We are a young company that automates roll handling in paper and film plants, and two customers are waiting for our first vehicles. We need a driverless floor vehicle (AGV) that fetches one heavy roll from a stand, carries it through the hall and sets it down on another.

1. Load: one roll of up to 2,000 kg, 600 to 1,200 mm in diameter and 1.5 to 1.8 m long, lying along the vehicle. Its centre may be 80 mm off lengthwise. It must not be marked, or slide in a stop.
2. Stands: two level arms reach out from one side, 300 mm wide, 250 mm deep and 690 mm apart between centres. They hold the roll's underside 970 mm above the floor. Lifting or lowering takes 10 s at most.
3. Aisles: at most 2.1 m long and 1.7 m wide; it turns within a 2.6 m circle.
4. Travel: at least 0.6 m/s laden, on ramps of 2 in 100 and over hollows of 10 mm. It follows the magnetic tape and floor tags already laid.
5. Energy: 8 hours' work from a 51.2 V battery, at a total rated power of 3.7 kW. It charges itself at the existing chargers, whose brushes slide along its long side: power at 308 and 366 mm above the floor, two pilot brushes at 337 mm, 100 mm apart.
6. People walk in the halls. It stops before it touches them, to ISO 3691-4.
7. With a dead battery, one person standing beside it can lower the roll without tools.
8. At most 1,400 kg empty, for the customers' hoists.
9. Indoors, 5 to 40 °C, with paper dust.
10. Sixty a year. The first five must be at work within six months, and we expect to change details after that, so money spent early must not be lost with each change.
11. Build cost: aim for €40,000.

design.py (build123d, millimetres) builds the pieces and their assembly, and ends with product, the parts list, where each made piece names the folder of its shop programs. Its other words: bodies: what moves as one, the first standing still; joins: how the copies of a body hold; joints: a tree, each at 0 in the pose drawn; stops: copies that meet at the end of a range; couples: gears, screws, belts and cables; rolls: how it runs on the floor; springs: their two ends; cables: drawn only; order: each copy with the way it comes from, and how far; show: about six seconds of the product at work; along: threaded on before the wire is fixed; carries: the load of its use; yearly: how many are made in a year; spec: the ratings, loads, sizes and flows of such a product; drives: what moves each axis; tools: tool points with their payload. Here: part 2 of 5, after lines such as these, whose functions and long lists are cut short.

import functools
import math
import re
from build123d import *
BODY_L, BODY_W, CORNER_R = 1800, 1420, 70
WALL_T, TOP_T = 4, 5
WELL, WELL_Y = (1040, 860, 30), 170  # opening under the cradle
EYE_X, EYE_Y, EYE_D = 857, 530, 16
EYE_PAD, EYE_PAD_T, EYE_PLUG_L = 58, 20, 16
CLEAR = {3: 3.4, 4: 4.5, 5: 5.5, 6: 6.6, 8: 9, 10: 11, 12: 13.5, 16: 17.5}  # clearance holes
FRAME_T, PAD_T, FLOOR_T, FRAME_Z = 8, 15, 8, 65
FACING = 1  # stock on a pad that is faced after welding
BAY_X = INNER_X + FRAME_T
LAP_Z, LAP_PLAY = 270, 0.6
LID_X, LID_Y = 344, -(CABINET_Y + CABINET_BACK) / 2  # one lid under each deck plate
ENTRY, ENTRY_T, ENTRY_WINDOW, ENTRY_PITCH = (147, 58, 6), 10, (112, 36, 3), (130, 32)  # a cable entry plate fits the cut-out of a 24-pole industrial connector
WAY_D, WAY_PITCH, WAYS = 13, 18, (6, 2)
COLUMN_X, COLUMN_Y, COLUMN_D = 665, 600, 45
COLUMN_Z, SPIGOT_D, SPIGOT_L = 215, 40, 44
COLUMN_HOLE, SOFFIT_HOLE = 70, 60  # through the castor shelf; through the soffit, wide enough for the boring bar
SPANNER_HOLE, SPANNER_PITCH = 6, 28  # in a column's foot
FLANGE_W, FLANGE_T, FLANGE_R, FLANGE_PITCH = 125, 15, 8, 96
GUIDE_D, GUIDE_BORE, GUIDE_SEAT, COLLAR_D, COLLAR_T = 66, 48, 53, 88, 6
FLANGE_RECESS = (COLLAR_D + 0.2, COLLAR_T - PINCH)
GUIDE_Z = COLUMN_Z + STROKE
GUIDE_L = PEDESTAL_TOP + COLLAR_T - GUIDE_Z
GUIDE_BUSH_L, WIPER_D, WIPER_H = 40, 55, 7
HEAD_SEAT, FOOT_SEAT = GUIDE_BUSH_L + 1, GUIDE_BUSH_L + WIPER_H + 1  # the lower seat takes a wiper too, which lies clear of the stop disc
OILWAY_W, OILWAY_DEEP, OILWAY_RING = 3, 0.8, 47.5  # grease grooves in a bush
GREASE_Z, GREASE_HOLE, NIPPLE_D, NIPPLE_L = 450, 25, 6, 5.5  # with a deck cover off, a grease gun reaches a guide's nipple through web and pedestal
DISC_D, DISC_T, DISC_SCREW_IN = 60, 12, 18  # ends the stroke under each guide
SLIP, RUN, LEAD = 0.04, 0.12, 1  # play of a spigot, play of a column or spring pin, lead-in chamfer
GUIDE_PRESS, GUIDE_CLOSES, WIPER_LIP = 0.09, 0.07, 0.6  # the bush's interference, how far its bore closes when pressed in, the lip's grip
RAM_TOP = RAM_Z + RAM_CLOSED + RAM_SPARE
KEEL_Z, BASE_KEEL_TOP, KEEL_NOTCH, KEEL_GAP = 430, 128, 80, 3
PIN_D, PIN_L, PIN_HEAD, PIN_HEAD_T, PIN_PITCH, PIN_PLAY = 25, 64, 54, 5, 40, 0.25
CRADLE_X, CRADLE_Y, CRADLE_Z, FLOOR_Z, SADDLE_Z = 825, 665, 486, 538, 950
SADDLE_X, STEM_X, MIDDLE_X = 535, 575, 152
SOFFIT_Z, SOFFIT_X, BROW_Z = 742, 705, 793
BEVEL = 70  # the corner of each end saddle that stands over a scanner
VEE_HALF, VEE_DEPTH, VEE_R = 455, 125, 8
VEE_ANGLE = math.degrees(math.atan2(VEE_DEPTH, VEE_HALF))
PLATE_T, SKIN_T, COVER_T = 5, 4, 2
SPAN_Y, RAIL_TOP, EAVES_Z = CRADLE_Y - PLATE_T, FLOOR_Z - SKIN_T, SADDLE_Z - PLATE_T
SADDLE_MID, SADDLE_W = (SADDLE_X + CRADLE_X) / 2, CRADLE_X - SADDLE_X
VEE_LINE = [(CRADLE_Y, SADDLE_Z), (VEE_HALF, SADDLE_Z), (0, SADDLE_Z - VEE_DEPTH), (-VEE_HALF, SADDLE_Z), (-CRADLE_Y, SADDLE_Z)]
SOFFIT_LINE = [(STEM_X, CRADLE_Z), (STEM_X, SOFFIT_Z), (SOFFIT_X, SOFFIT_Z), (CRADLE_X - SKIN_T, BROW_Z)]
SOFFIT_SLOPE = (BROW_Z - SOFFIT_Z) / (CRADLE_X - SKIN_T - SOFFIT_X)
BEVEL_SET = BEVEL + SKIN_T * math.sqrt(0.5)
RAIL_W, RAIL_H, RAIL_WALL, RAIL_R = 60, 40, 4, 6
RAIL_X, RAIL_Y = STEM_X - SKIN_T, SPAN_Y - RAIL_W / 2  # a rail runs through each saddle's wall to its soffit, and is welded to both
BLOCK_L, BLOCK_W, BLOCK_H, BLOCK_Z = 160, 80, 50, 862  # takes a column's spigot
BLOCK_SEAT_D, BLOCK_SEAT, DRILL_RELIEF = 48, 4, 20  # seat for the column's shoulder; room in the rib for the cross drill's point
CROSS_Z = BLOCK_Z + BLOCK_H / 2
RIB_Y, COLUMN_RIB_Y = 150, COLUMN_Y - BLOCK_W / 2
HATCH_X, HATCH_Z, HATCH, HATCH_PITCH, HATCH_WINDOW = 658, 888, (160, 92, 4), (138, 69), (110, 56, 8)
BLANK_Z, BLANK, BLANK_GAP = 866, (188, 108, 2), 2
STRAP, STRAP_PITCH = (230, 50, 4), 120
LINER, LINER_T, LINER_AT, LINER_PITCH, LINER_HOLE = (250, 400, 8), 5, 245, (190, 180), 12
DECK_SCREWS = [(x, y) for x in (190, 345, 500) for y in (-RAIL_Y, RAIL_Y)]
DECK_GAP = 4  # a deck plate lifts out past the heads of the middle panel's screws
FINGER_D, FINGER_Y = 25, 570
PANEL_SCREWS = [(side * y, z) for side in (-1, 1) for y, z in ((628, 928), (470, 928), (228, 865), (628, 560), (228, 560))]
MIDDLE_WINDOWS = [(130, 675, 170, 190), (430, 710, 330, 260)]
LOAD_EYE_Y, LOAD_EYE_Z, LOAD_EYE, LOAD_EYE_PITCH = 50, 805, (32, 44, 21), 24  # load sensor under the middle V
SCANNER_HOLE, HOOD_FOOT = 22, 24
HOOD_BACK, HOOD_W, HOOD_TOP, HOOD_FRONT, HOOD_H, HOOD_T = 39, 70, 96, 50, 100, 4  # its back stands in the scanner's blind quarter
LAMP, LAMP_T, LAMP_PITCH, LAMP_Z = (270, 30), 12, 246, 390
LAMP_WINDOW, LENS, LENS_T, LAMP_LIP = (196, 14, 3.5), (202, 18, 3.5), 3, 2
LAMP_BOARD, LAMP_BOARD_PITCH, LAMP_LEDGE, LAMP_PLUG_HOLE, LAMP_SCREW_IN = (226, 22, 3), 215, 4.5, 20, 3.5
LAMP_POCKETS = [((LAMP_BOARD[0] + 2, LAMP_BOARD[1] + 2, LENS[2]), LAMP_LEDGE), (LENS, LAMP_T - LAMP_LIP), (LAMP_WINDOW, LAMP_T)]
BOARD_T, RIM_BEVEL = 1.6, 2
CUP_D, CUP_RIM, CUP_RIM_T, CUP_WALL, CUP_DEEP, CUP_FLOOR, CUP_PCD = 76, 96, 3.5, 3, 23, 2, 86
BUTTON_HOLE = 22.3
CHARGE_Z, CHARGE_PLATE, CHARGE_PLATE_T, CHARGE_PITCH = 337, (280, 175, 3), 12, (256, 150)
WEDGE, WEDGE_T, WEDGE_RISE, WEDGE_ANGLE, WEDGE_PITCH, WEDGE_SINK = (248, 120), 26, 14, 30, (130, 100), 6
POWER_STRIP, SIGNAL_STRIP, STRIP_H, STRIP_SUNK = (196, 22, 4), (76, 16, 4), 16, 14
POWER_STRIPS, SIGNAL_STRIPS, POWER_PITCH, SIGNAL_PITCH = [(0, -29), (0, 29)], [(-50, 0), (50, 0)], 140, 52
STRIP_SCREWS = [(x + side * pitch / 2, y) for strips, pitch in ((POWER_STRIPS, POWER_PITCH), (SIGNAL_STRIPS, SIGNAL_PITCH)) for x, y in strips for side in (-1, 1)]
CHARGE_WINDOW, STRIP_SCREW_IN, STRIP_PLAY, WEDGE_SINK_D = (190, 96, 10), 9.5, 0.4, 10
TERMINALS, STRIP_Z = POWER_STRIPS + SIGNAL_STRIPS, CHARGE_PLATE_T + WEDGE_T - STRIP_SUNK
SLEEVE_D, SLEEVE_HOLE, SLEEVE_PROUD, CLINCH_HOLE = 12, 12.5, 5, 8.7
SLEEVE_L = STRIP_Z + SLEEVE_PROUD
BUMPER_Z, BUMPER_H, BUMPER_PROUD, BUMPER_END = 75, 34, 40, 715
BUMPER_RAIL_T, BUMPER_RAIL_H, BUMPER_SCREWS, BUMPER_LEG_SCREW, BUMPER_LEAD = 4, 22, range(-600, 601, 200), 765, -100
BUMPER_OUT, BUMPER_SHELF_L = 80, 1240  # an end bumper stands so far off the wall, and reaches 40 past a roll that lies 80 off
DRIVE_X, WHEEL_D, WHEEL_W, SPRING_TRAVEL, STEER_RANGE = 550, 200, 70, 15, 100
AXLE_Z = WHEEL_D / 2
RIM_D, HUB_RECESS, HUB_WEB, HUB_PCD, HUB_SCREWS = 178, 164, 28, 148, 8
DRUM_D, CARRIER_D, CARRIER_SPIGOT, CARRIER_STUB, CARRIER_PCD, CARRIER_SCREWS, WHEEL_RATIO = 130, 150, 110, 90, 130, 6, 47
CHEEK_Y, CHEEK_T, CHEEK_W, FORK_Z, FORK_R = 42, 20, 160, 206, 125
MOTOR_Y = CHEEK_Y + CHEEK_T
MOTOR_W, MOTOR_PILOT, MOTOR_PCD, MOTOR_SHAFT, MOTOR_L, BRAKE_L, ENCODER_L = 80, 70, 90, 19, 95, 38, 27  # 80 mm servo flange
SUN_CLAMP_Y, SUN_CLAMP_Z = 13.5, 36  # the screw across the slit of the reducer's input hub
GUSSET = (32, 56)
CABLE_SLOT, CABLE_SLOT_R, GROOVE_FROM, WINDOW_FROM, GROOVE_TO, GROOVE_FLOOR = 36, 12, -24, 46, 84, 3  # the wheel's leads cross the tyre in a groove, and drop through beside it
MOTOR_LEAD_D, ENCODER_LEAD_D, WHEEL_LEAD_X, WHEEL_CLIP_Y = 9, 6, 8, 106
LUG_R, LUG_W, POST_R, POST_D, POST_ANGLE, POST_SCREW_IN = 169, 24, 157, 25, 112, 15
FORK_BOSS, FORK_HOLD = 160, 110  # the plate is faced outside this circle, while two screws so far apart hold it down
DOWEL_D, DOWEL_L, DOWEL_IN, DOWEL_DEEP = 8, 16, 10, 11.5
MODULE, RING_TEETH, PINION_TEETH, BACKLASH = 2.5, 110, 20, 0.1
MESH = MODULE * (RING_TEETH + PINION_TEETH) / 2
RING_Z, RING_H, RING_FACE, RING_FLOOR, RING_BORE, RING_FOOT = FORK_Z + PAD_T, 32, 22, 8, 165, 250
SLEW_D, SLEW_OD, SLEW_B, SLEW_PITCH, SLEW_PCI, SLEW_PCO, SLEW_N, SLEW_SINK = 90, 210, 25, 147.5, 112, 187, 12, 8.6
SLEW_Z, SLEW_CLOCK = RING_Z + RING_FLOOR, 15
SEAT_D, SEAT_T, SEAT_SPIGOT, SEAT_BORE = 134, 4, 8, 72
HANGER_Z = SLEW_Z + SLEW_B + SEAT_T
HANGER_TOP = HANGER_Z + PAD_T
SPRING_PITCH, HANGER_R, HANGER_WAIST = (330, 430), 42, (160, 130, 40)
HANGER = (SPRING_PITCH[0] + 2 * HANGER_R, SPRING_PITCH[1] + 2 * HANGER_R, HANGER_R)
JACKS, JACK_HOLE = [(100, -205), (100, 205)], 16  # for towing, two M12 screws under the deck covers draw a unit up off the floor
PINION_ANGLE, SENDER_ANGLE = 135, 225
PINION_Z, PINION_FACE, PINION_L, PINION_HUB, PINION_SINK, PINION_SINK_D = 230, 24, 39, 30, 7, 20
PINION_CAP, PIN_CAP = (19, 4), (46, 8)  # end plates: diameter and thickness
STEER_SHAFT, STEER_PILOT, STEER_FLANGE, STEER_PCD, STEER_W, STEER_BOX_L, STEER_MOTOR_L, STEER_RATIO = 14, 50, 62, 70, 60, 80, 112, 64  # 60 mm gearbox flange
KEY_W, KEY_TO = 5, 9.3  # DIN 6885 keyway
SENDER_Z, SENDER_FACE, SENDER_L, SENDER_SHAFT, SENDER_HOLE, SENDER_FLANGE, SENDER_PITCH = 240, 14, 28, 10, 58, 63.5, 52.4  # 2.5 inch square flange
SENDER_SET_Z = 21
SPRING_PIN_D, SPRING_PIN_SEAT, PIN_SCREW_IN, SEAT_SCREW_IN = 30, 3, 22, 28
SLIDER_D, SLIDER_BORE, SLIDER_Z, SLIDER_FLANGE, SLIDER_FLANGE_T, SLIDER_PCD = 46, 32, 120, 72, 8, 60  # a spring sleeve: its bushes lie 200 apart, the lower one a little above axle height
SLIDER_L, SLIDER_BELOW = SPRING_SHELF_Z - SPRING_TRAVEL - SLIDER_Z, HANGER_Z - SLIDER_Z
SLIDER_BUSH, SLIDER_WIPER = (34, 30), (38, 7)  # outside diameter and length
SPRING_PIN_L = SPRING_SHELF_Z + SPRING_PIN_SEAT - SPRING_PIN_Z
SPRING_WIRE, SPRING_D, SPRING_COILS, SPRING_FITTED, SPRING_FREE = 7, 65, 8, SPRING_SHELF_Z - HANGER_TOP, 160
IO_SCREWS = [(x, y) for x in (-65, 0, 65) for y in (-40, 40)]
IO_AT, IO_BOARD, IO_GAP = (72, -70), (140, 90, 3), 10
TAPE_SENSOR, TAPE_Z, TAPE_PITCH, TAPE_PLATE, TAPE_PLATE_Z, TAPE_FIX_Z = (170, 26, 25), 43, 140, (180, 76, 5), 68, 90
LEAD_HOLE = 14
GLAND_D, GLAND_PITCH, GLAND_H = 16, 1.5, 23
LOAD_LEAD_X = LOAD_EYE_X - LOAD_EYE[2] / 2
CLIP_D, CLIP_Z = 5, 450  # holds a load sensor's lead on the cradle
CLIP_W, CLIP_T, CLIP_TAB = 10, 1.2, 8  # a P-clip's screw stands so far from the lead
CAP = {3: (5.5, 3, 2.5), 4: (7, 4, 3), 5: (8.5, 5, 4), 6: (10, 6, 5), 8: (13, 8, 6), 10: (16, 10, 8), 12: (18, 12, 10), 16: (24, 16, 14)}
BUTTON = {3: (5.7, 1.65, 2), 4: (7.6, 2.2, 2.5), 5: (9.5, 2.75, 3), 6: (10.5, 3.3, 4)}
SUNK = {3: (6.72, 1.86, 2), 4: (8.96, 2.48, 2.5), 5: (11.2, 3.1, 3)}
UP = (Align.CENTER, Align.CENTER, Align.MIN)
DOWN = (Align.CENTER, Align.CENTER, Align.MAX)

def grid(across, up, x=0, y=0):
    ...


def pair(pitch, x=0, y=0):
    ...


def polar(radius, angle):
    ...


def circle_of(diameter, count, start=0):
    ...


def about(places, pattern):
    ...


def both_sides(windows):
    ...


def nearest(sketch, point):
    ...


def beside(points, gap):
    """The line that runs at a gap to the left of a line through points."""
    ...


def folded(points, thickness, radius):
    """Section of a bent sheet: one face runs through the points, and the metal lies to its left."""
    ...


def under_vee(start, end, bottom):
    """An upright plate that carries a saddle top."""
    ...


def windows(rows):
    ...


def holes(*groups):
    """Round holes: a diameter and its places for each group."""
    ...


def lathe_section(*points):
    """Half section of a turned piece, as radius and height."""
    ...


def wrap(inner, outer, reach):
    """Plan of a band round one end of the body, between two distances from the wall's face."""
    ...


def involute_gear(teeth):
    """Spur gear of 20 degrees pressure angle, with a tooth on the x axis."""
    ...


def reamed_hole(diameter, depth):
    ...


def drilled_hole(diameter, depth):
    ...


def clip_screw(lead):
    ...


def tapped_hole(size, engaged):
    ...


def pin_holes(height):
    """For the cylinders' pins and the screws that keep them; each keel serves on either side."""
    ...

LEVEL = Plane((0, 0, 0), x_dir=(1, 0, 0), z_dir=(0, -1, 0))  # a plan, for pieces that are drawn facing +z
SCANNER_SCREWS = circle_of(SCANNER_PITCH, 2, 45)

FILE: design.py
def make_scanner_hood():
    eaves = 4 * HOOD_T - HOOD_BACK
    with BuildPart() as hood:
        extrude(Plane.XZ * folded([(0, HOOD_H), (-HOOD_BACK, HOOD_H), (-HOOD_BACK, 0), (HOOD_FOOT, 0)], HOOD_T, HOOD_T), HOOD_W / 2, both=True)
        with BuildSketch(Plane.XY.offset(HOOD_H)) as roof:
            with Locations((eaves, 0)):
                Rectangle(HOOD_FRONT - eaves, HOOD_TOP, align=(Align.MIN, Align.CENTER))
            fillet(roof.vertices().group_by(Axis.X)[-1], 14)
            fillet(roof.vertices().group_by(Axis.X)[0], 5)
        extrude(amount=-HOOD_T)
        extrude(holes((CLEAR[4], SCANNER_SCREWS), (SCANNER_HOLE, [(0, 0)])), HOOD_T, mode=Mode.SUBTRACT)
    return hood.part


def make_bumper_shelf():  # its lip takes the rail's screws, and its lead runs under it
    low, high = -BUMPER_RAIL_H / 2, BUMPER_RAIL_H / 2 + WALL_T
    with BuildPart() as shelf:
        extrude(Plane.YZ * folded([(high, 0), (high, BUMPER_OUT), (low, BUMPER_OUT)], WALL_T, WALL_T), BUMPER_SHELF_L / 2, both=True)
        extrude(Pos(0, 0, BUMPER_OUT) * holes((4, [(x, 0) for x in BUMPER_SCREWS]), (10, [(BUMPER_LEAD, 0)])), -WALL_T, mode=Mode.SUBTRACT)
    return shelf.part


def make_bumper_rail():
    with BuildPart() as rail:
        extrude(LEVEL * wrap(0, BUMPER_RAIL_T, BODY_L / 2 + BUMPER_OUT - BUMPER_END - 10), BUMPER_RAIL_H / 2, both=True)
        with Locations(*BUMPER_FIXINGS):
            CounterSinkHole(CLEAR[4] / 2, SUNK[4][0] / 2, BUMPER_RAIL_T, 90)
        with Locations((BUMPER_LEAD, 0, BUMPER_RAIL_T)):
            Hole(10 / 2, BUMPER_RAIL_T)
    return rail.part


BUMPER_FIXINGS = [Pos(x, 0, BUMPER_RAIL_T) for x in BUMPER_SCREWS]
BUMPER_FIXINGS += [Pos(side * (BODY_W / 2 + BUMPER_RAIL_T), 0, BUMPER_LEG_SCREW - BODY_L / 2 - BUMPER_OUT) * Rot(0, side * 90, 0) for side in (-1, 1)]


# ======== Wall fittings


def make_lamp_housing():
    with BuildPart() as housing:
        with BuildSketch():
            SlotOverall(*LAMP)
        extrude(amount=LAMP_T)
        chamfer(housing.edges().group_by(Axis.Z)[-1], RIM_BEVEL)
        for outline, depth in LAMP_POCKETS:
            with BuildSketch():
                RectangleRounded(*outline)
            extrude(amount=depth, mode=Mode.SUBTRACT)
        with Locations(*pair(LAMP_PITCH)):
            Hole(CLEAR[4] / 2)
        with Locations(*(Pos(x, y, LAMP_LEDGE) * Rot(180, 0, 0) for x, y in pair(LAMP_BOARD_PITCH))):
            add(tapped_hole(3, LAMP_SCREW_IN), mode=Mode.SUBTRACT)
    return housing.part


def make_lamp_lens():
    with BuildPart() as lens:
        with BuildSketch():
            RectangleRounded(LENS[0] - 0.6, LENS[1] - 0.6, LENS[2])
        extrude(amount=LENS_T)
    return lens.part


def circuit_board(outline, screws):
    with BuildPart() as board:
        with BuildSketch():
            RectangleRounded(*outline)
            with Locations(*screws):
                Circle(3.2 / 2, mode=Mode.SUBTRACT)
        extrude(amount=BOARD_T)
    return board.part


def make_lamp_board():
    return circuit_board(LAMP_BOARD, pair(LAMP_BOARD_PITCH))


def make_io_board():
    return circuit_board(IO_BOARD, IO_SCREWS)


def make_button_cup():
    inside, outside, floor = CUP_D / 2 - CUP_WALL, CUP_D / 2, -CUP_DEEP
    with BuildPart() as cup:
        revolve(lathe_section((BUTTON_HOLE / 2, floor - CUP_FLOOR), (outside - LEAD, floor - CUP_FLOOR), (outside, floor - CUP_FLOOR + LEAD), (outside, 0), (CUP_RIM / 2, 0), (CUP_RIM / 2, CUP_RIM_T - 0.5),
                              (CUP_RIM / 2 - 0.5, CUP_RIM_T), (inside + LEAD, CUP_RIM_T), (inside, CUP_RIM_T - LEAD), (inside, floor), (BUTTON_HOLE / 2, floor)), Axis.Z)
        with Locations((0, 0, CUP_RIM_T)), PolarLocations(CUP_PCD / 2, 3, 90):
            CounterSinkHole(CLEAR[3] / 2, SUNK[3][0] / 2, CUP_RIM_T, 90)
    return cup.part


def make_charge_plate():
    with BuildPart() as plate:
        with BuildSketch():
            RectangleRounded(*CHARGE_PLATE)
        extrude(amount=CHARGE_PLATE_T)
        extrude(holes((CLEAR[6], grid(*CHARGE_PITCH) + STRIP_SCREWS), (SLEEVE_HOLE, TERMINALS), (5, grid(*WEDGE_PITCH))), CHARGE_PLATE_T, mode=Mode.SUBTRACT)
    return plate.part


def make_charge_wedge():
    half, ramp = WEDGE[0] / 2, WEDGE_RISE / math.tan(math.radians(WEDGE_ANGLE))
    with BuildPart() as wedge:
        with BuildSketch(Plane.XZ):  # the ramps lead the charger's brushes up
            Polygon((-half, 0), (half, 0), (half, WEDGE_T - WEDGE_RISE), (half - ramp, WEDGE_T), (ramp - half, WEDGE_T), (-half, WEDGE_T - WEDGE_RISE), align=None)
        extrude(amount=WEDGE[1] / 2, both=True)
        with BuildSketch(Plane.XY.offset(WEDGE_T)):
            for places, (length, width, radius) in ((POWER_STRIPS, POWER_STRIP), (SIGNAL_STRIPS, SIGNAL_STRIP)):
                with Locations(*places):
                    RectangleRounded(length + STRIP_PLAY, width + STRIP_PLAY, radius)
        extrude(amount=-STRIP_SUNK, mode=Mode.SUBTRACT)
        extrude(holes((CLEAR[6], STRIP_SCREWS), (SLEEVE_HOLE, TERMINALS)), WEDGE_T, mode=Mode.SUBTRACT)
        with Locations((0, 0, WEDGE_T)), GridLocations(*WEDGE_PITCH, 2, 2):
            CounterBoreHole(CLEAR[5] / 2, WEDGE_SINK_D / 2, WEDGE_SINK)
    return wedge.part


def contact_strip(outline, pitch):
    with BuildPart() as strip:
        with BuildSketch():
            RectangleRounded(*outline)
        extrude(amount=STRIP_H)
        chamfer(strip.edges().group_by(Axis.Z)[-1], RIM_BEVEL)
        with Locations(*(Pos(x, y) * Rot(180, 0, 0) for x, y in [*pair(pitch), (0, 0)])):  # two screws hold it, the middle one is its terminal
            add(tapped_hole(6, STRIP_SCREW_IN), mode=Mode.SUBTRACT)
    return strip.part


def make_power_strip():
    return contact_strip(POWER_STRIP, POWER_PITCH)


def make_signal_strip():
    return contact_strip(SIGNAL_STRIP, SIGNAL_PITCH)


def make_terminal_sleeve():  # stands clear of the plate, so that a cable's lug is clamped to its strip through copper alone
    with BuildPart() as sleeve:
        Cylinder(SLEEVE_D / 2, SLEEVE_L, align=UP)
        chamfer(sleeve.edges().filter_by(GeomType.CIRCLE), 0.3)
        Hole(CLEAR[6] / 2)
    return sleeve.part


def make_tape_sensor_plate():
    with BuildPart() as plate:
        with BuildSketch():
            with Locations((0, TAPE_PLATE_Z)):
                RectangleRounded(*TAPE_PLATE)
        extrude(amount=FRAME_T)
        extrude(holes((5, pair(TAPE_PITCH, y=TAPE_FIX_Z)), (CLEAR[4], pair(TAPE_PITCH, y=TAPE_Z))), FRAME_T, mode=Mode.SUBTRACT)
    return plate.part


# ======== Cradle


def make_cradle_side():
    brow = (CRADLE_X, BROW_Z + SKIN_T * SOFFIT_SLOPE)
    half = [*SOFFIT_LINE[:3], brow, (CRADLE_X, EAVES_Z), (SADDLE_X, EAVES_Z), (SADDLE_X, FLOOR_Z), (MIDDLE_X, FLOOR_Z), (MIDDLE_X, EAVES_Z)]
    hatches = pair(2 * HATCH_X, y=HATCH_Z)
    with BuildPart() as side:
        with BuildSketch() as outline:
            Polygon(*half, *((-x, z) for x, z in half[::-1]), align=None)
            fillet([nearest(outline, (way * x, z)) for x, z in (half[1], half[6], half[7]) for way in (-1, 1)], SKIN_T)
            with Locations((BEVEL_SET - CRADLE_X, SADDLE_Z)):
                Rectangle(2 * BEVEL, SADDLE_Z, align=(Align.MAX, Align.CENTER), mode=Mode.SUBTRACT)
            with Locations(*hatches):
                RectangleRounded(*HATCH_WINDOW, mode=Mode.SUBTRACT)
            with Locations((0, BLANK_Z)):
                RectangleRounded(*(size + gaps * BLANK_GAP for size, gaps in zip(BLANK, (2, 2, 1))), mode=Mode.SUBTRACT)
        extrude(amount=PLATE_T)
        extrude(holes((5, about(hatches, grid(*HATCH_PITCH)))), PLATE_T, mode=Mode.SUBTRACT)
    return side.part


def make_saddle_wall():
    with BuildPart() as wall:
        with BuildSketch():
            add(under_vee(-SPAN_Y, SPAN_Y, CRADLE_Z))
            with Locations(*pair(2 * SPAN_Y, y=CRADLE_Z)):  # it sits astride the rails
                RectangleRounded(2 * RAIL_W + LAP_PLAY, 2 * (RAIL_TOP - CRADLE_Z), RAIL_R, mode=Mode.SUBTRACT)
        extrude(amount=SKIN_T)
    return wall.part


def make_saddle_front():
    with BuildPart() as front:
        extrude(under_vee(-SPAN_Y, CRADLE_Y - BEVEL_SET, BROW_Z), SKIN_T)
    return front.part


def make_saddle_soffit():
    cos = 1 / math.hypot(1, SOFFIT_SLOPE)
    slope = Plane((SOFFIT_X, 0, SOFFIT_Z), x_dir=(1, 0, SOFFIT_SLOPE), z_dir=(-SOFFIT_SLOPE, 0, 1))
    inset = BEVEL + SKIN_T * math.sqrt(2)
    with BuildPart() as soffit:
        extrude(Plane.XZ * folded(SOFFIT_LINE, SKIN_T, SKIN_T + 1), SPAN_Y, both=True)
        with BuildSketch(slope):
            Polygon(*(((x - SOFFIT_X) / cos, y) for x, y in ((CRADLE_X - inset, CRADLE_Y), (CRADLE_X, CRADLE_Y - inset), (CRADLE_X, CRADLE_Y))), align=None)
        extrude(amount=SKIN_T, both=True, mode=Mode.SUBTRACT)
        with Locations((COLUMN_X, -COLUMN_Y, SOFFIT_Z), (COLUMN_X, COLUMN_Y, SOFFIT_Z)):
            Hole(SOFFIT_HOLE / 2, 2 * SKIN_T)
    return soffit.part


def make_saddle_corner():
    width = BEVEL * math.sqrt(2)
    low = SOFFIT_Z + (CRADLE_X - BEVEL - SOFFIT_X) * SOFFIT_SLOPE
    with BuildPart() as corner:
        with BuildSketch():
            Polygon((0, BROW_Z), (width, low), (width, EAVES_Z), (0, EAVES_Z), align=None)
        extrude(amount=-SKIN_T)
    return corner.part


def saddle_rib(top):
    foot, knee, bend, _ = beside(SOFFIT_LINE, SKIN_T)
    back, front = SADDLE_X + SKIN_T, CRADLE_X - SKIN_T
    with BuildPart() as rib:
        with BuildSketch() as outline:
            Polygon((back, CRADLE_Z), foot, knee, bend, (front, bend[1] + (front - bend[0]) * SOFFIT_SLOPE), (front, top), (back, top), align=None)
            fillet(nearest(outline, knee), 2 * SKIN_T + 1)
            fillet(nearest(outline, bend), SKIN_T + 1)
        extrude(amount=PLATE_T)
    return rib.part


def make_saddle_rib():  # under the roll
    return saddle_rib(beside(VEE_LINE, PLATE_T)[2][1] + RIB_Y * VEE_DEPTH / VEE_HALF)


def make_column_rib():
    with BuildPart() as rib:
        add(saddle_rib(EAVES_Z))
        with Locations((COLUMN_X, CROSS_Z)):
            Hole(DRILL_RELIEF / 2)
    return rib.part


def make_column_block():  # seat and bore are cut after welding, and the cross hole is then placed from them
    with BuildPart() as block:
        with Locations((SADDLE_X + SKIN_T - COLUMN_X, 0)):
            Box(BLOCK_L, BLOCK_W, BLOCK_H, align=(Align.MIN, Align.CENTER, Align.CENTER))
        with Locations(Pos(0, 0, -BLOCK_H / 2) * Rot(180, 0, 0)):
            CounterBoreHole(SPIGOT_D / 2, BLOCK_SEAT_D / 2, BLOCK_SEAT)
        chamfer([edge for edge in block.edges().filter_by(GeomType.CIRCLE) if edge.radius < BLOCK_SEAT_D / 2 - LEAD and edge.arc_center.Z < 0], 0.5)
        Cylinder(CLEAR[10] / 2, BLOCK_W, rotation=(90, 0, 0), mode=Mode.SUBTRACT)
    return block.part


SLOPES = [Pos(0, 0, SADDLE_Z - VEE_DEPTH) * Rot(0, 0, turn) * Rot(VEE_ANGLE, 0, 0) * Pos(0, LINER_AT, 0) for turn in (0, 180)]
LINER_SCREWS = [(x, y * LINER_PITCH[1]) for x, _ in pair(LINER_PITCH[0]) for y in (-1, 0, 1)]


def make_saddle_top():
    with BuildPart() as top:
        extrude(Plane.YZ * folded(VEE_LINE, PLATE_T, VEE_R), SADDLE_W / 2, both=True)
        fillet(top.edges().filter_by(Axis.Z).sort_by_distance((SADDLE_W, CRADLE_Y, SADDLE_Z))[0], 10)  # the corner that stands out over the bevel
        with Locations(*SLOPES), Locations(*LINER_SCREWS):
            Hole(5 / 2, PLATE_T)
    return top.part


def make_middle_top():
    with BuildPart() as top:
        extrude(Plane.YZ * folded(VEE_LINE, PLATE_T, VEE_R), MIDDLE_X, both=True)
        with Locations(*SLOPES), Locations((LOAD_LEAD_X, LOAD_EYE_Y - LINER_AT)):
            Hole(LEAD_HOLE / 2, PLATE_T)  # the load sensors look up through these
    return top.part


def make_saddle_liner():  # rubber, which keeps the roll from sliding along its axis in a hard stop; the screws' heads lie in its holes
    return drilled_plate(LINER, LINER_T, LINER_HOLE, LINER_SCREWS)


def make_liner_plate():
    return drilled_plate(LINER, COVER_T, CLEAR[5], LINER_SCREWS)


def make_middle_rib():
    with BuildPart() as rib:
        extrude(under_vee(-SPAN_Y, SPAN_Y, RAIL_TOP), PLATE_T)
        extrude(windows(both_sides(MIDDLE_WINDOWS)), PLATE_T, mode=Mode.SUBTRACT)
        extrude(holes((5, PANEL_SCREWS), (3, pair(LOAD_EYE_PITCH, LOAD_EYE_Y, LOAD_EYE_Z - 10))), PLATE_T, mode=Mode.SUBTRACT)
    return rib.part


def make_middle_panel():
    with BuildPart() as panel:
        extrude(Pos(0, -0.5) * under_vee(0.5 - SPAN_Y, SPAN_Y - 0.5, FLOOR_Z + 1), COVER_T)
        extrude(holes((CLEAR[5], PANEL_SCREWS)), COVER_T, mode=Mode.SUBTRACT)
    return panel.part


RAIL_SCREWS = [(side * x, 0, RAIL_H / 2) for x, _ in DECK_SCREWS[::2] for side in (-1, 1)]


def make_cradle_rail():
    with BuildPart() as rail:
        with BuildSketch(Plane.YZ):
            RectangleRounded(RAIL_W, RAIL_H, RAIL_R)
            offset(amount=-RAIL_WALL, mode=Mode.SUBTRACT)
        extrude(amount=RAIL_X, both=True)
        with Locations(*RAIL_SCREWS):
            Hole(4 / 2, RAIL_WALL)
    return rail.part


def make_cradle_keel():
    half = [(BAY_X + 20, KEEL_Z), (WELL[0] / 2 - 10, CRADLE_Z), (SADDLE_X, CRADLE_Z), (SADDLE_X, RAIL_TOP)]
    with BuildPart() as keel:
        with BuildSketch():
            Polygon(*half, *((-x, z) for x, z in half[::-1]), align=None)
        extrude(amount=PAD_T)
        extrude(pin_holes(RAM_TOP), PAD_T, mode=Mode.SUBTRACT)
        extrude(holes((4, pair(2 * (LOAD_LEAD_X - clip_screw(CLIP_D)), y=CLIP_Z))), PAD_T, mode=Mode.SUBTRACT)
    return keel.part


def make_deck_plate():
    start = MIDDLE_X + DECK_GAP
    with BuildPart() as deck:
        with Locations((start, 0)):
            Box(SADDLE_X - 0.5 - start, 2 * SPAN_Y - 1, SKIN_T, align=(Align.MIN, Align.CENTER, Align.MIN))
        with Locations((0, 0, SKIN_T)), Locations(*DECK_SCREWS):
            CounterSinkHole(CLEAR[4] / 2, SUNK[4][0] / 2, counter_sink_angle=90)
        with Locations((LID_X, -FINGER_Y), (LID_X, FINGER_Y)):
            Hole(FINGER_D / 2)
    return deck.part


def drilled_plate(outline, thickness, diameter, places):
    with BuildPart() as plate:
        with BuildSketch():
            RectangleRounded(*outline)
            with Locations(*places):
                Circle(diameter / 2, mode=Mode.SUBTRACT)
        extrude(amount=thickness)
    return plate.part


def make_access_cover():
    return drilled_plate(HATCH, COVER_T, CLEAR[5], grid(*HATCH_PITCH))


def make_blanking_plate():
    return drilled_plate(BLANK, PLATE_T, 5, pair(STRAP_PITCH))


def make_blank_strap():
    return drilled_plate(STRAP, SKIN_T, CLEAR[5], pair(STRAP_PITCH))


# ======== Columns and their guides


COLUMN_L = BLOCK_Z + BLOCK_SEAT - COLUMN_Z
SPANNER_HOLES = circle_of(SPANNER_PITCH, 2, 90)


def make_column():
    shank, spigot, top = (COLUMN_D - RUN) / 2, (SPIGOT_D - SLIP) / 2, COLUMN_L + SPIGOT_L
    with BuildPart() as column:
        revolve(lathe_section((0, 0), (shank - LEAD, 0), (shank, 3 * LEAD), (shank, COLUMN_L), (spigot, COLUMN_L), (spigot, top - 3 * LEAD), (spigot - LEAD, top), (0, top)), Axis.Z)
        with Locations(Rot(180, 0, 0)):
            add(tapped_hole(12, DISC_SCREW_IN), mode=Mode.SUBTRACT)
            with Locations(*SPANNER_HOLES):  # in line with the cross hole: a pin spanner clocks the column by them
                add(drilled_hole(SPANNER_HOLE, SPANNER_HOLE), mode=Mode.SUBTRACT)
        with Locations(Pos(0, 0, CROSS_Z - COLUMN_Z) * Rot(90, 0, 0)):
            Hole(10 / 2)
    return column.part


def end_plate(diameter, thickness, screw):
    with BuildPart() as plate:
        Cylinder(diameter / 2, thickness, align=UP)
        Hole(CLEAR[screw] / 2)
    return plate.part


def make_stop_disc():
    return end_plate(DISC_D, DISC_T, 12)


def make_guide_housing():  # a wiper shuts each end; the nipple feeds the room between the bushes, and old grease leaves past the wipers
    body, seat, bore, neck = (GUIDE_D - SLIP) / 2, GUIDE_SEAT / 2, GUIDE_BORE / 2, GUIDE_L - COLLAR_T
    with BuildPart() as housing:
        revolve(lathe_section((seat + 0.5, 0), (body - 2 * LEAD, 0), (body, 4 * LEAD), (body, neck), (COLLAR_D / 2, neck), (COLLAR_D / 2, GUIDE_L - 0.5), (COLLAR_D / 2 - 0.5, GUIDE_L), (seat + 0.5, GUIDE_L), (seat, GUIDE_L - 0.5),
                              (seat, GUIDE_L - HEAD_SEAT), (bore, GUIDE_L - HEAD_SEAT), (bore, FOOT_SEAT), (seat, FOOT_SEAT), (seat, 0.5)), Axis.Z)
        extrude(Plane.XZ * holes((NIPPLE_D, [(0, GREASE_Z - GUIDE_Z)])), GUIDE_D, mode=Mode.SUBTRACT)
    return housing.part


def make_guide_bush():  # two grooves lead the grease along it, and a third round the column
    with BuildPart() as bush:
        Cylinder((GUIDE_SEAT + GUIDE_PRESS) / 2, GUIDE_BUSH_L, align=UP)
        Hole((COLUMN_D + GUIDE_CLOSES) / 2)
        chamfer(bush.edges().filter_by(GeomType.CIRCLE), LEAD)
        with Locations((0, 0, GUIDE_BUSH_L / 2)):
            Cylinder(OILWAY_RING / 2, OILWAY_W, mode=Mode.SUBTRACT)
            Box(COLUMN_D + 2 * OILWAY_DEEP, OILWAY_W, GUIDE_BUSH_L, mode=Mode.SUBTRACT)
    return bush.part


def make_guide_flange():
    with BuildPart() as flange:
        with BuildSketch():
            RectangleRounded(FLANGE_W, FLANGE_W, FLANGE_R)
        extrude(amount=FLANGE_T)
        Cylinder(FLANGE_RECESS[0] / 2, FLANGE_RECESS[1], align=UP, mode=Mode.SUBTRACT)
        Hole(WIPER_D / 2)
        chamfer([edge for edge in flange.edges() if edge.is_closed and edge.center().Z < (1 if edge.radius > WIPER_D / 2 else COLLAR_T)], 0.5)
        with GridLocations(FLANGE_PITCH, FLANGE_PITCH, 2, 2):
            Hole(CLEAR[10] / 2)
    return flange.part


def make_cylinder_pin():
    shank, head = (PIN_D - PIN_PLAY) / 2, PIN_HEAD / 2
    with BuildPart() as pin:
        revolve(lathe_section((0, -PIN_L), (shank - LEAD, -PIN_L), (shank, LEAD - PIN_L), (shank, 0), (head, 0), (head, PIN_HEAD_T - 0.5), (head - 0.5, PIN_HEAD_T), (0, PIN_HEAD_T)), Axis.Z)
        with Locations(*pair(PIN_PITCH)):
            Hole(CLEAR[6] / 2)
    return pin.part


# ======== Drive units


PINION_AT, SENDER_AT = polar(MESH, PINION_ANGLE), polar(MESH, SENDER_ANGLE)
STEER_SCREWS = about([PINION_AT], circle_of(STEER_PCD, 4, 45))
SENDER_SCREWS = about([SENDER_AT], grid(SENDER_PITCH, SENDER_PITCH))
POSTS = [polar(POST_R, POST_ANGLE), polar(POST_R, -POST_ANGLE)]
INNER_SCREWS, OUTER_SCREWS = circle_of(SLEW_PCI, SLEW_N, SLEW_CLOCK), circle_of(SLEW_PCO, SLEW_N, SLEW_CLOCK)
DOWELS = pair(SLEW_PCO)
SLIDER_SCREWS = circle_of(SLIDER_PCD, 4, 45)
WHEEL_CLIP_SCREWS = [(-WHEEL_LEAD_X - clip_screw(MOTOR_LEAD_D), WHEEL_CLIP_Y), (WHEEL_LEAD_X + clip_screw(ENCODER_LEAD_D), WHEEL_CLIP_Y)]


def make_suspension_plate():
    with BuildPart() as plate:
        with BuildSketch():
            RectangleRounded(*HANGER)
            with Locations((0, -HANGER[1] / 2), (0, HANGER[1] / 2)):
                RectangleRounded(*HANGER_WAIST, mode=Mode.SUBTRACT)
        extrude(amount=PAD_T)
        seats = [(SLEW_D, [(0, 0)]), (SLIDER_D, grid(*SPRING_PITCH)), (STEER_PILOT, [PINION_AT])]
        extrude(holes(*seats), PAD_T, mode=Mode.SUBTRACT)
        chamfer([edge for edge in plate.edges().filter_by(GeomType.CIRCLE) if edge.is_closed], 0.5)
        tapped = [(5, STEER_SCREWS + SENDER_SCREWS), (6, about(grid(*SPRING_PITCH), SLIDER_SCREWS)), (12, JACKS)]
        extrude(holes((SENDER_HOLE, [SENDER_AT]), (CLEAR[8], INNER_SCREWS), (CLEAR[12], POSTS), *tapped), PAD_T, mode=Mode.SUBTRACT)
    return plate.part


def make_bearing_seat():
    spigot, bore, top = (SLEW_D - SLIP) / 2, SEAT_BORE / 2, SEAT_T + SEAT_SPIGOT
    with BuildPart() as seat:
        revolve(lathe_section((bore + 2, -SEAT_SPIGOT), (spigot - LEAD, -SEAT_SPIGOT), (spigot, LEAD - SEAT_SPIGOT), (spigot, 0), (SEAT_D / 2, 0), (SEAT_D / 2, SEAT_T),
                              (spigot, SEAT_T), (spigot, top - LEAD), (spigot - LEAD, top), (bore + 2, top), (bore, top - 2), (bore, 2 - SEAT_SPIGOT)), Axis.Z)
        with Locations(*INNER_SCREWS):
            Hole(CLEAR[8] / 2)
    return seat.part


def make_ring_gear():
    with BuildPart() as gear:
        Cylinder(RING_FOOT / 2, RING_H - RING_FACE, align=UP)
        extrude(Pos(0, 0, RING_H - RING_FACE) * involute_gear(RING_TEETH), RING_FACE, dir=(0, 0, 1))
        seat = SLEW_OD / 2 + SLIP / 2
        revolve(lathe_section((0, 0), (RING_BORE / 2, 0), (RING_BORE / 2, RING_FLOOR), (seat, RING_FLOOR), (seat, RING_H - LEAD), (seat + LEAD, RING_H), (0, RING_H)), Axis.Z, mode=Mode.SUBTRACT)
        extrude(holes((CLEAR[8], OUTER_SCREWS), (DOWEL_D + SLIP, DOWELS)), RING_FLOOR, mode=Mode.SUBTRACT)
    return gear.part


def make_pinion():
    with BuildPart() as pinion:
        extrude(involute_gear(PINION_TEETH), PINION_FACE, dir=(0, 0, 1))
        Cylinder(PINION_HUB / 2, PINION_L, align=UP)
        Hole(STEER_SHAFT / 2)
        Box(KEY_TO, KEY_W, PINION_L, align=(Align.MIN, Align.CENTER, Align.MIN), mode=Mode.SUBTRACT)
        Cylinder(PINION_SINK_D / 2, PINION_SINK, align=UP, mode=Mode.SUBTRACT)
    return pinion.part


def make_encoder_gear():
    with BuildPart() as gear:
        extrude(involute_gear(PINION_TEETH), SENDER_FACE, dir=(0, 0, 1))
        Cylinder(PINION_HUB / 2, SENDER_L, align=UP)
        Hole(SENDER_SHAFT / 2)
        with Locations((0, 0, SENDER_SET_Z)):
            Cylinder(4 / 2, PINION_HUB, rotation=(0, 90, 0), align=UP, mode=Mode.SUBTRACT)
    return gear.part

def make_fork_top():
    with BuildPart() as top:
        with BuildSketch():
            Circle(FORK_R)
            RectangleRounded(LUG_R, LUG_W, 4, align=(Align.MIN, Align.CENTER))  # meets the stop posts
            with Locations((0, GROOVE_TO)):
                RectangleRounded(CABLE_SLOT, GROOVE_TO - WINDOW_FROM, CABLE_SLOT_R, align=(Align.CENTER, Align.MAX), mode=Mode.SUBTRACT)
        extrude(amount=PAD_T + FACING)
        with BuildSketch(Plane.XY.offset(GROOVE_FLOOR)):
            with Locations((0, GROOVE_TO)):
                RectangleRounded(CABLE_SLOT, GROOVE_TO - GROOVE_FROM, CABLE_SLOT_R, align=(Align.CENTER, Align.MAX))
        extrude(amount=PAD_T, mode=Mode.SUBTRACT)
        extrude(holes((8, OUTER_SCREWS), (CLEAR[8], pair(FORK_HOLD)), (4, WHEEL_CLIP_SCREWS)), PAD_T + FACING, mode=Mode.SUBTRACT)
        with BuildSketch(Plane.XY.offset(PAD_T)):
            Circle(2 * LUG_R)
            Circle(FORK_BOSS / 2, mode=Mode.SUBTRACT)
        extrude(amount=FACING, mode=Mode.SUBTRACT)
        with Locations(*((x, y, PAD_T) for x, y in DOWELS)):  # blind, so that the bearing shuts the dowels in
            add(reamed_hole(DOWEL_D, DOWEL_DEEP), mode=Mode.SUBTRACT)
    return top.part


def make_fork_cheek():
    height = FORK_Z - AXLE_Z
    with BuildPart() as cheek:
        with BuildSketch():
            Circle(CHEEK_W / 2)
            Rectangle(CHEEK_W, height, align=(Align.CENTER, Align.MIN))
            with Locations((0, height)):
                RectangleRounded(CABLE_SLOT, 50, 10, mode=Mode.SUBTRACT)
        extrude(amount=CHEEK_T)
        with Locations((0, 0, CHEEK_T)):
            CounterSinkHole(CARRIER_SPIGOT / 2, CARRIER_SPIGOT / 2 + 0.5, counter_sink_angle=90)
        with PolarLocations(CARRIER_PCD / 2, CARRIER_SCREWS):
            Hole(CLEAR[8] / 2)
    return cheek.part


def make_fork_gusset():
    reach, depth = GUSSET
    with BuildPart() as gusset:
        with BuildSketch():
            Polygon((0, 0), (0, -depth), (8, -depth), (reach, -8), (reach, 0), align=None)
        extrude(amount=FRAME_T)
    return gusset.part


def make_stop_post():
    with BuildPart() as post:
        Cylinder(POST_D / 2, HANGER_Z - FORK_Z, align=DOWN)
        chamfer(post.edges().filter_by(GeomType.CIRCLE), 0.5)
        add(tapped_hole(12, POST_SCREW_IN), mode=Mode.SUBTRACT)
    return post.part


def make_spring_pin():
    shank, top = (SPRING_PIN_D - RUN) / 2, SPRING_PIN_L
    with BuildPart() as pin:
        revolve(lathe_section((0, 0), (shank - LEAD, 0), (shank, 3 * LEAD), (shank, top - 0.5), (shank - 0.5, top), (0, top)), Axis.Z)
        with Locations(Rot(180, 0, 0)):
            add(tapped_hole(12, PIN_SCREW_IN), mode=Mode.SUBTRACT)
        with Locations((0, 0, top)):
            add(tapped_hole(16, SEAT_SCREW_IN), mode=Mode.SUBTRACT)
    return pin.part


def make_pin_cap():
    return end_plate(*PIN_CAP, 12)


def make_pinion_cap():
    return end_plate(*PINION_CAP, 5)


def make_spring_sleeve():  # a bush and a wiper in each end; its ends are the stops of the suspension
    body, flange, top = (SLIDER_D - SLIP) / 2, SLIDER_FLANGE / 2, SLIDER_L
    wiper, bush, lip, deep = SLIDER_WIPER[0] / 2, SLIDER_BUSH[0] / 2, SLIDER_WIPER[1], SLIDER_WIPER[1] + SLIDER_BUSH[1]
    seats = [(wiper + 0.5, 0), (wiper, 0.5), (wiper, lip), (bush + 0.5, lip), (bush, lip + 0.5), (bush, deep), (SLIDER_BORE / 2, deep)]
    outside = [(body - 0.5, 0), (body, 0.5), (body, SLIDER_BELOW - SLIDER_FLANGE_T), (flange, SLIDER_BELOW - SLIDER_FLANGE_T), (flange, SLIDER_BELOW), (body, SLIDER_BELOW), (body, top - LEAD), (body - LEAD, top)]
    with BuildPart() as sleeve:
        revolve(lathe_section(*outside, *((r, top - z) for r, z in seats), *seats[::-1]), Axis.Z)
        with Locations(*SLIDER_SCREWS):
            Hole(CLEAR[6] / 2)
    return sleeve.part


def make_suspension_spring():
    with BuildPart() as spring:
        Cylinder(SPRING_D / 2, SPRING_FITTED, align=UP)
        Hole(SPRING_D / 2 - SPRING_WIRE)
    return spring.part


# ======== Bought: fasteners


def hex_socket(across, top, depth):
    with BuildPart() as socket:
        with BuildSketch(Plane.XY.offset(top)):
            RegularPolygon(across / 2, 6, major_radius=False)
        extrude(amount=-depth)
    return socket.part


@functools.cache
def make_screw(standard, size, length):
    head, high, key = {"ISO4762": CAP, "ISO7380": BUTTON, "ISO10642": SUNK}[standard][size]
    shank, tip = size / 2, min(0.6, 0.1 * size)
    crown = {"ISO4762": [(shank, 0), (head / 2, 0), (head / 2, 0.9 * high), (0.45 * head, high), (0, high)],
             "ISO7380": [(shank, 0), (head / 2, 0), (head / 2, 0.15 * high), (0.42 * head, 0.55 * high), (0.3 * head, 0.9 * high), (0.22 * head, high), (0, high)],
             "ISO10642": [(shank, -high), (head / 2, 0), (0, 0)]}[standard]
    with BuildPart() as screw:
        revolve(lathe_section((0, -length), (shank - tip, -length), (shank, tip - length), *crown), Axis.Z)
        add(hex_socket(key, crown[-1][1], 0.55 * high), mode=Mode.SUBTRACT)
    return screw.part


def hex_nut(size, across, high):
    with BuildPart() as nut:
        with BuildSketch():
            RegularPolygon(across / 2, 6, major_radius=False)
            Circle(size / 2, mode=Mode.SUBTRACT)
        extrude(amount=high)
    return nut.part


def make_lock_nut():  # ISO 7040 M5
    with BuildPart() as nut:
        add(hex_nut(5, 8, 4.7))
        add(ring(5, 7.2, 6.2))
    return nut.part


def make_clinch_nut():  # M6
    with BuildPart() as nut:
        revolve(lathe_section((3, -0.9), (CLINCH_HOLE / 2, -0.9), (CLINCH_HOLE / 2, 0), (5.5, 0), (5.5, 4), (3, 4)), Axis.Z)
    return nut.part


def ring(bore, outside, high):
    with BuildPart() as part:
        Cylinder(outside / 2, high, align=UP)
        Hole(bore / 2)
    return part.part


def rod(diameter, length, tip=0.5):
    with BuildPart() as part:
        Cylinder(diameter / 2, length, align=UP)
        chamfer(part.edges().filter_by(GeomType.CIRCLE).sort_by(Axis.Z)[-1], tip)
    return part.part


def make_board_standoff():
    with BuildPart() as standoff:
        Cylinder(3.25, IO_GAP, align=UP)
        chamfer(standoff.edges().filter_by(GeomType.CIRCLE), 0.44)
        with BuildSketch():
            RegularPolygon(5.5 / 2, 6, major_radius=False, rotation=30)
        extrude(amount=IO_GAP, mode=Mode.INTERSECT)
        Hole(3 / 2)
    return standoff.part


def make_dowel():
    with BuildPart() as dowel:
        Cylinder(DOWEL_D / 2, DOWEL_L, align=UP)
        chamfer(dowel.edges().filter_by(GeomType.CIRCLE), 0.8)
    return dowel.part


def make_set_screw():
    with BuildPart() as screw:
        Cylinder(4 / 2, 10, align=DOWN)
        chamfer(screw.edges().filter_by(GeomType.CIRCLE).sort_by(Axis.Z)[0], 0.48)
        add(hex_socket(2, 0, 2), mode=Mode.SUBTRACT)
    return screw.part


def make_eye_bolt():  # DIN 580 M16; four carry the empty vehicle from a lifting frame
    shank = EYE_D / 2
    with BuildPart() as bolt:
        revolve(lathe_section((0, -27), (shank - 1.2, -27), (shank, -25.8), (shank, 0), (17.5, 0), (17.5, 5.4), (3.9, 12), (0, 12)), Axis.Z)
        with Locations(Location((0, 0, 30.5), (90, 0, 0))):
            Torus(24.5, 7)
    return bolt.part


def make_eye_plug():  # an eye beside a scanner would stand in its beam, so it is screwed in only for craning
    with BuildPart() as plug:
        revolve(lathe_section((0, -EYE_PLUG_L), (EYE_D / 2 - 1, -EYE_PLUG_L), (EYE_D / 2, 1 - EYE_PLUG_L), (EYE_D / 2, 0), (12, 0), (12, 1), (10, 2), (0, 2)), Axis.Z)
        add(hex_socket(8, 2, 6), mode=Mode.SUBTRACT)
    return plug.part


def make_cable_gland():
    with BuildPart() as gland:
        revolve(lathe_section((5, -8), (GLAND_D / 2 - 0.7, -8), (GLAND_D / 2, -7.3), (GLAND_D / 2, 0), (9, 0), (9, GLAND_H - 5), (6.2, GLAND_H), (5, GLAND_H)), Axis.Z)
        add(hex_nut(GLAND_D, 19, 5.5))
        with Locations((0, 0, 6.5)):
            add(hex_nut(GLAND_D, 19, 8))
    return gland.part


def make_cable_entry():  # a membrane shuts each way, and grips and seals the lead that is pushed through it; the ways are drawn open
    with BuildPart() as plate:
        add(drilled_plate(ENTRY, ENTRY_T, CLEAR[4], grid(*ENTRY_PITCH)))
        with GridLocations(WAY_PITCH, WAY_PITCH, *WAYS):
            Hole(WAY_D / 2)
    return plate.part


def make_grease_nipple():  # DIN 71412 A
    shank = NIPPLE_D / 2
    with BuildPart() as nipple:
        revolve(lathe_section((0, -NIPPLE_L), (shank - 0.6, -NIPPLE_L), (shank, 0.6 - NIPPLE_L), (shank, 3), (2.45, 4.4), (2.45, 5.8), (3.25, 6.8), (3.25, 7.9), (1.6, 10.5), (0, 10.5)), Axis.Z)
        add(hex_nut(NIPPLE_D, 7, 3))
        with Locations((0, 0, 3)):
            Cylinder(1.25, NIPPLE_L + 3, align=DOWN, mode=Mode.SUBTRACT)
    return nipple.part


def make_cable_clip(lead):
    loop = lead / 2 + CLIP_T
    with BuildPart() as clip:
        with BuildSketch(Plane.XZ):
            Rectangle(clip_screw(lead) + CLIP_W / 2, 2 * CLIP_T, align=Align.MIN)
            with Locations((0, loop)):
                Circle(loop)
                Circle(lead / 2, mode=Mode.SUBTRACT)
        extrude(amount=CLIP_W / 2, both=True)
        with Locations((clip_screw(lead), 0, 2 * CLIP_T)):
            Hole(CLEAR[4] / 2)
    return clip.part


# ======== Bought: drives, castors and hydraulics


def slew_ring(inner):
    p, h, c = SLEW_PITCH / 2, 7, SLEW_B / 2
    with BuildPart() as part:
        if inner:
            revolve(lathe_section((SLEW_D / 2, 0), (p - 0.25, 0), (p - 0.25, c - h), (p, c - h), (p + h, c), (p, c + h), (p - 0.25, c + h), (p - 0.25, SLEW_B), (SLEW_D / 2, SLEW_B)), Axis.Z)
            with Locations(*INNER_SCREWS):
                Hole(8 / 2)
        else:
            revolve(lathe_section((p + 0.25, 0), (SLEW_OD / 2 - 1.25, 0), (SLEW_OD / 2, 1.25), (SLEW_OD / 2, SLEW_B), (p + 0.25, SLEW_B), (p + 0.25, c + h), (p + 0.25 + h, c), (p + 0.25, c - h)), Axis.Z)
            with Locations((0, 0, SLEW_B)), Locations(*OUTER_SCREWS):
                CounterBoreHole(CLEAR[8] / 2, 7, SLEW_SINK)
    return part.part


SUN_CLAMP = Pos(-4, SUN_CLAMP_Y, SUN_CLAMP_Z) * Rot(0, -90, 0)


def make_reducer_carrier():
    flange = CHEEK_Y - 12
    with BuildPart() as carrier:
        revolve(lathe_section((20, -15), (CARRIER_STUB / 2, -15), (CARRIER_STUB / 2, flange), (CARRIER_D / 2, flange), (CARRIER_D / 2, CHEEK_Y), ((CARRIER_SPIGOT - SLIP) / 2, CHEEK_Y),
                              ((CARRIER_SPIGOT - SLIP) / 2, MOTOR_Y), (MOTOR_PILOT / 2, MOTOR_Y), (MOTOR_PILOT / 2, MOTOR_Y - 4), (20, MOTOR_Y - 4)), Axis.Z)
        with Locations((0, 0, CHEEK_Y)), PolarLocations(CARRIER_PCD / 2, CARRIER_SCREWS):
            Hole(8 / 2, 12)
        with Locations((0, 0, MOTOR_Y)), PolarLocations(MOTOR_PCD / 2, 4, 45):
            Hole(6 / 2, 16)
        with Locations(SUN_CLAMP):
            Cylinder(7.5 / 2, CARRIER_D, align=UP, mode=Mode.SUBTRACT)  # for the key that tightens the input hub
    return carrier.part


def make_reducer_drum():
    barrel, web = (DRUM_D - SLIP) / 2, HUB_WEB / 2
    with BuildPart() as drum:
        revolve(lathe_section((0, -36), (barrel - 2, -36), (barrel, -34), (barrel, web), (HUB_RECESS / 2 - 0.5, web), (HUB_RECESS / 2 - 0.5, 29.5), (CARRIER_STUB / 2 + 0.05, 29.5), (CARRIER_STUB / 2 + 0.05, -16), (0, -16)), Axis.Z)
        with PolarLocations(HUB_PCD / 2, HUB_SCREWS):
            Hole(8 / 2)
    return drum.part


def make_reducer_sun():
    with BuildPart() as sun:
        revolve(lathe_section((0, -15), (8, -15), (8, 22), (19.9, 22), (19.9, MOTOR_Y - 8), (MOTOR_SHAFT / 2, MOTOR_Y - 8), (MOTOR_SHAFT / 2, 26), (0, 26)), Axis.Z)
        with Locations((0, 0, 26)):
            Box(1.5, 20, MOTOR_Y, align=(Align.CENTER, Align.MIN, Align.MIN), mode=Mode.SUBTRACT)
        with Locations(SUN_CLAMP):
            Cylinder(7.5 / 2, 20, align=UP, mode=Mode.SUBTRACT)
            Cylinder(CLEAR[4] / 2, 4, align=DOWN, mode=Mode.SUBTRACT)
            Cylinder(4 / 2, 20, align=DOWN, mode=Mode.SUBTRACT)
    return sun.part


def servo_section(width):
    """A servo's square body, with its corners cut back for the screws."""
    with BuildSketch() as section:
        Rectangle(width, width)
        Rectangle(0.95 * width, 0.95 * width, rotation=45, mode=Mode.INTERSECT)
    return section.sketch


WHEEL_PLUGS = [(7, MOTOR_L - 10, 24), (-7, MOTOR_L + BRAKE_L + 12, 23)]  # across and along the motor, and height


def make_wheel_motor_stator():
    with BuildPart() as stator:
        with BuildSketch():
            RectangleRounded(MOTOR_W, MOTOR_W, 8)
        extrude(amount=8)
        extrude(servo_section(MOTOR_W), MOTOR_L)
        Cylinder((MOTOR_PILOT - SLIP) / 2, 3, align=DOWN)
        with Locations((WHEEL_PLUGS[0][0] + 3, MOTOR_W / 2, WHEEL_PLUGS[0][1])):
            Box(20, WHEEL_PLUGS[0][2], 20, align=(Align.CENTER, Align.MIN, Align.CENTER))  # plug for phases and brake
        with Locations((0, 0, 14)):
            Cylinder(21, MOTOR_L - 26, align=UP, mode=Mode.SUBTRACT)
        Hole(MOTOR_SHAFT / 2 + 0.05)
        with PolarLocations(MOTOR_PCD / 2, 4, 45):
            Hole(CLEAR[6] / 2)
    return stator.part


def make_wheel_motor_rotor():
    shaft = MOTOR_SHAFT / 2
    with BuildPart() as rotor:
        revolve(lathe_section((0, -35), (shaft, -35), (shaft, 14.5), (20.5, 14.5), (20.5, MOTOR_L - 12.5), (shaft, MOTOR_L - 12.5), (shaft, MOTOR_L + BRAKE_L + 10), (0, MOTOR_L + BRAKE_L + 10)), Axis.Z)
    return rotor.part


def make_wheel_motor_brake():
    with BuildPart() as brake:
        extrude(Pos(0, 0, MOTOR_L) * servo_section(MOTOR_W), BRAKE_L)
        Hole(MOTOR_SHAFT / 2 + 0.5, 2 * MOTOR_L)
    return brake.part


def make_wheel_motor_encoder():
    with BuildPart() as encoder:
        extrude(Pos(0, 0, MOTOR_L + BRAKE_L) * servo_section(MOTOR_W - 2), ENCODER_L)
        with Locations((WHEEL_PLUGS[1][0] - 3, MOTOR_W / 2 - 1, WHEEL_PLUGS[1][1])):
            Box(16, WHEEL_PLUGS[1][2] + 1, 18, align=(Align.CENTER, Align.MIN, Align.CENTER))
        Cylinder(MOTOR_SHAFT / 2 + 0.5, MOTOR_L + BRAKE_L + 12, align=UP, mode=Mode.SUBTRACT)
    return encoder.part


def make_wheel_hub():
    recess, bore, half, web = HUB_RECESS / 2, DRUM_D / 2, WHEEL_W / 2, HUB_WEB / 2
    upper = [(RIM_D / 2, half), (recess, half), (recess, web), (bore + LEAD, web), (bore, web - LEAD)]
    with BuildPart() as hub:
        revolve(lathe_section(*upper, *((r, -z) for r, z in upper[::-1])), Axis.Z)
        with PolarLocations(HUB_PCD / 2, HUB_SCREWS):
            Hole(CLEAR[8] / 2)
    return hub.part


def tread(bore, width):
    with BuildPart() as tyre:
        Cylinder(WHEEL_D / 2, width)
        fillet(tyre.edges().filter_by(GeomType.CIRCLE), 4)
        Hole(bore / 2)
    return tyre.part


def make_steering_gearbox():
    with BuildPart() as gearbox:
        with BuildSketch():
            RectangleRounded(STEER_FLANGE, STEER_FLANGE, 4)
        extrude(amount=8)
        Cylinder(STEER_W / 2, STEER_BOX_L, align=UP)
        extrude(Pos(0, 0, STEER_BOX_L) * servo_section(STEER_W), -20)
        Cylinder((STEER_PILOT - SLIP) / 2, 3, align=DOWN)
        with PolarLocations(STEER_PCD / 2, 4, 45):
            Hole(CLEAR[5] / 2, 8)
        Hole(8.55, 24)
        with Locations((0, 0, 16)):
            Cylinder(22, 12, align=UP, mode=Mode.SUBTRACT)
    return gearbox.part


STEER_PLUGS = [STEER_BOX_L + 82, STEER_BOX_L + 102]


def make_steering_motor():
    with BuildPart() as motor:
        extrude(Pos(0, 0, STEER_BOX_L) * servo_section(STEER_W), STEER_MOTOR_L)
        with Locations(*((0, STEER_W / 2, z) for z in STEER_PLUGS)):
            Box(20, 14, 16, align=(Align.CENTER, Align.MIN, Align.CENTER))
    return motor.part


def make_steering_shaft():
    shoulder, tip, shaft = PINION_Z + PINION_L - HANGER_TOP, PINION_Z + PINION_SINK + 1 - HANGER_TOP, (STEER_SHAFT - 0.02) / 2
    with BuildPart() as output:
        revolve(lathe_section((0, tip), (shaft - 0.5, tip), (shaft, tip + 0.5), (shaft, shoulder), (8.5, shoulder), (8.5, 16.2), (21.5, 16.2), (21.5, 27.8), (0, 27.8)), Axis.Z)
        with Locations((0, 0, tip + 3)):
            Box(KEY_TO - 0.3, KEY_W - 0.02, 25, align=(Align.MIN, Align.CENTER, Align.MIN))  # its key
        with Locations((0, 0, tip)):
            Cylinder(5 / 2, 14, align=UP, mode=Mode.SUBTRACT)
    return output.part


def make_steering_encoder():
    with BuildPart() as encoder:
        with BuildSketch():
            RectangleRounded(SENDER_FLANGE, SENDER_FLANGE, 5)
        extrude(amount=6)
        Cylinder(29, 46, align=UP)
        Cylinder(8, 60, align=UP)  # M12 plug
        with GridLocations(SENDER_PITCH, SENDER_PITCH, 2, 2):
            Hole(CLEAR[5] / 2, 6)
        Hole(SENDER_SHAFT / 2 + 0.05, 20)
        with Locations((0, 0, 14)):
            Cylinder(20, 6, align=UP, mode=Mode.SUBTRACT)
    return encoder.part


def make_encoder_shaft():
    tip, shaft = SENDER_Z + 2 - HANGER_TOP, (SENDER_SHAFT - 0.02) / 2
    with BuildPart() as output:
        revolve(lathe_section((0, tip), (shaft, tip), (shaft, 14.2), (19, 14.2), (19, 19.8), (0, 19.8)), Axis.Z)
        with Locations((SENDER_SHAFT / 2 - 1, 0, tip)):
            Box(2, SENDER_SHAFT, 25, align=(Align.MIN, Align.CENTER, Align.MIN), mode=Mode.SUBTRACT)  # flat for the set screw
    return output.part
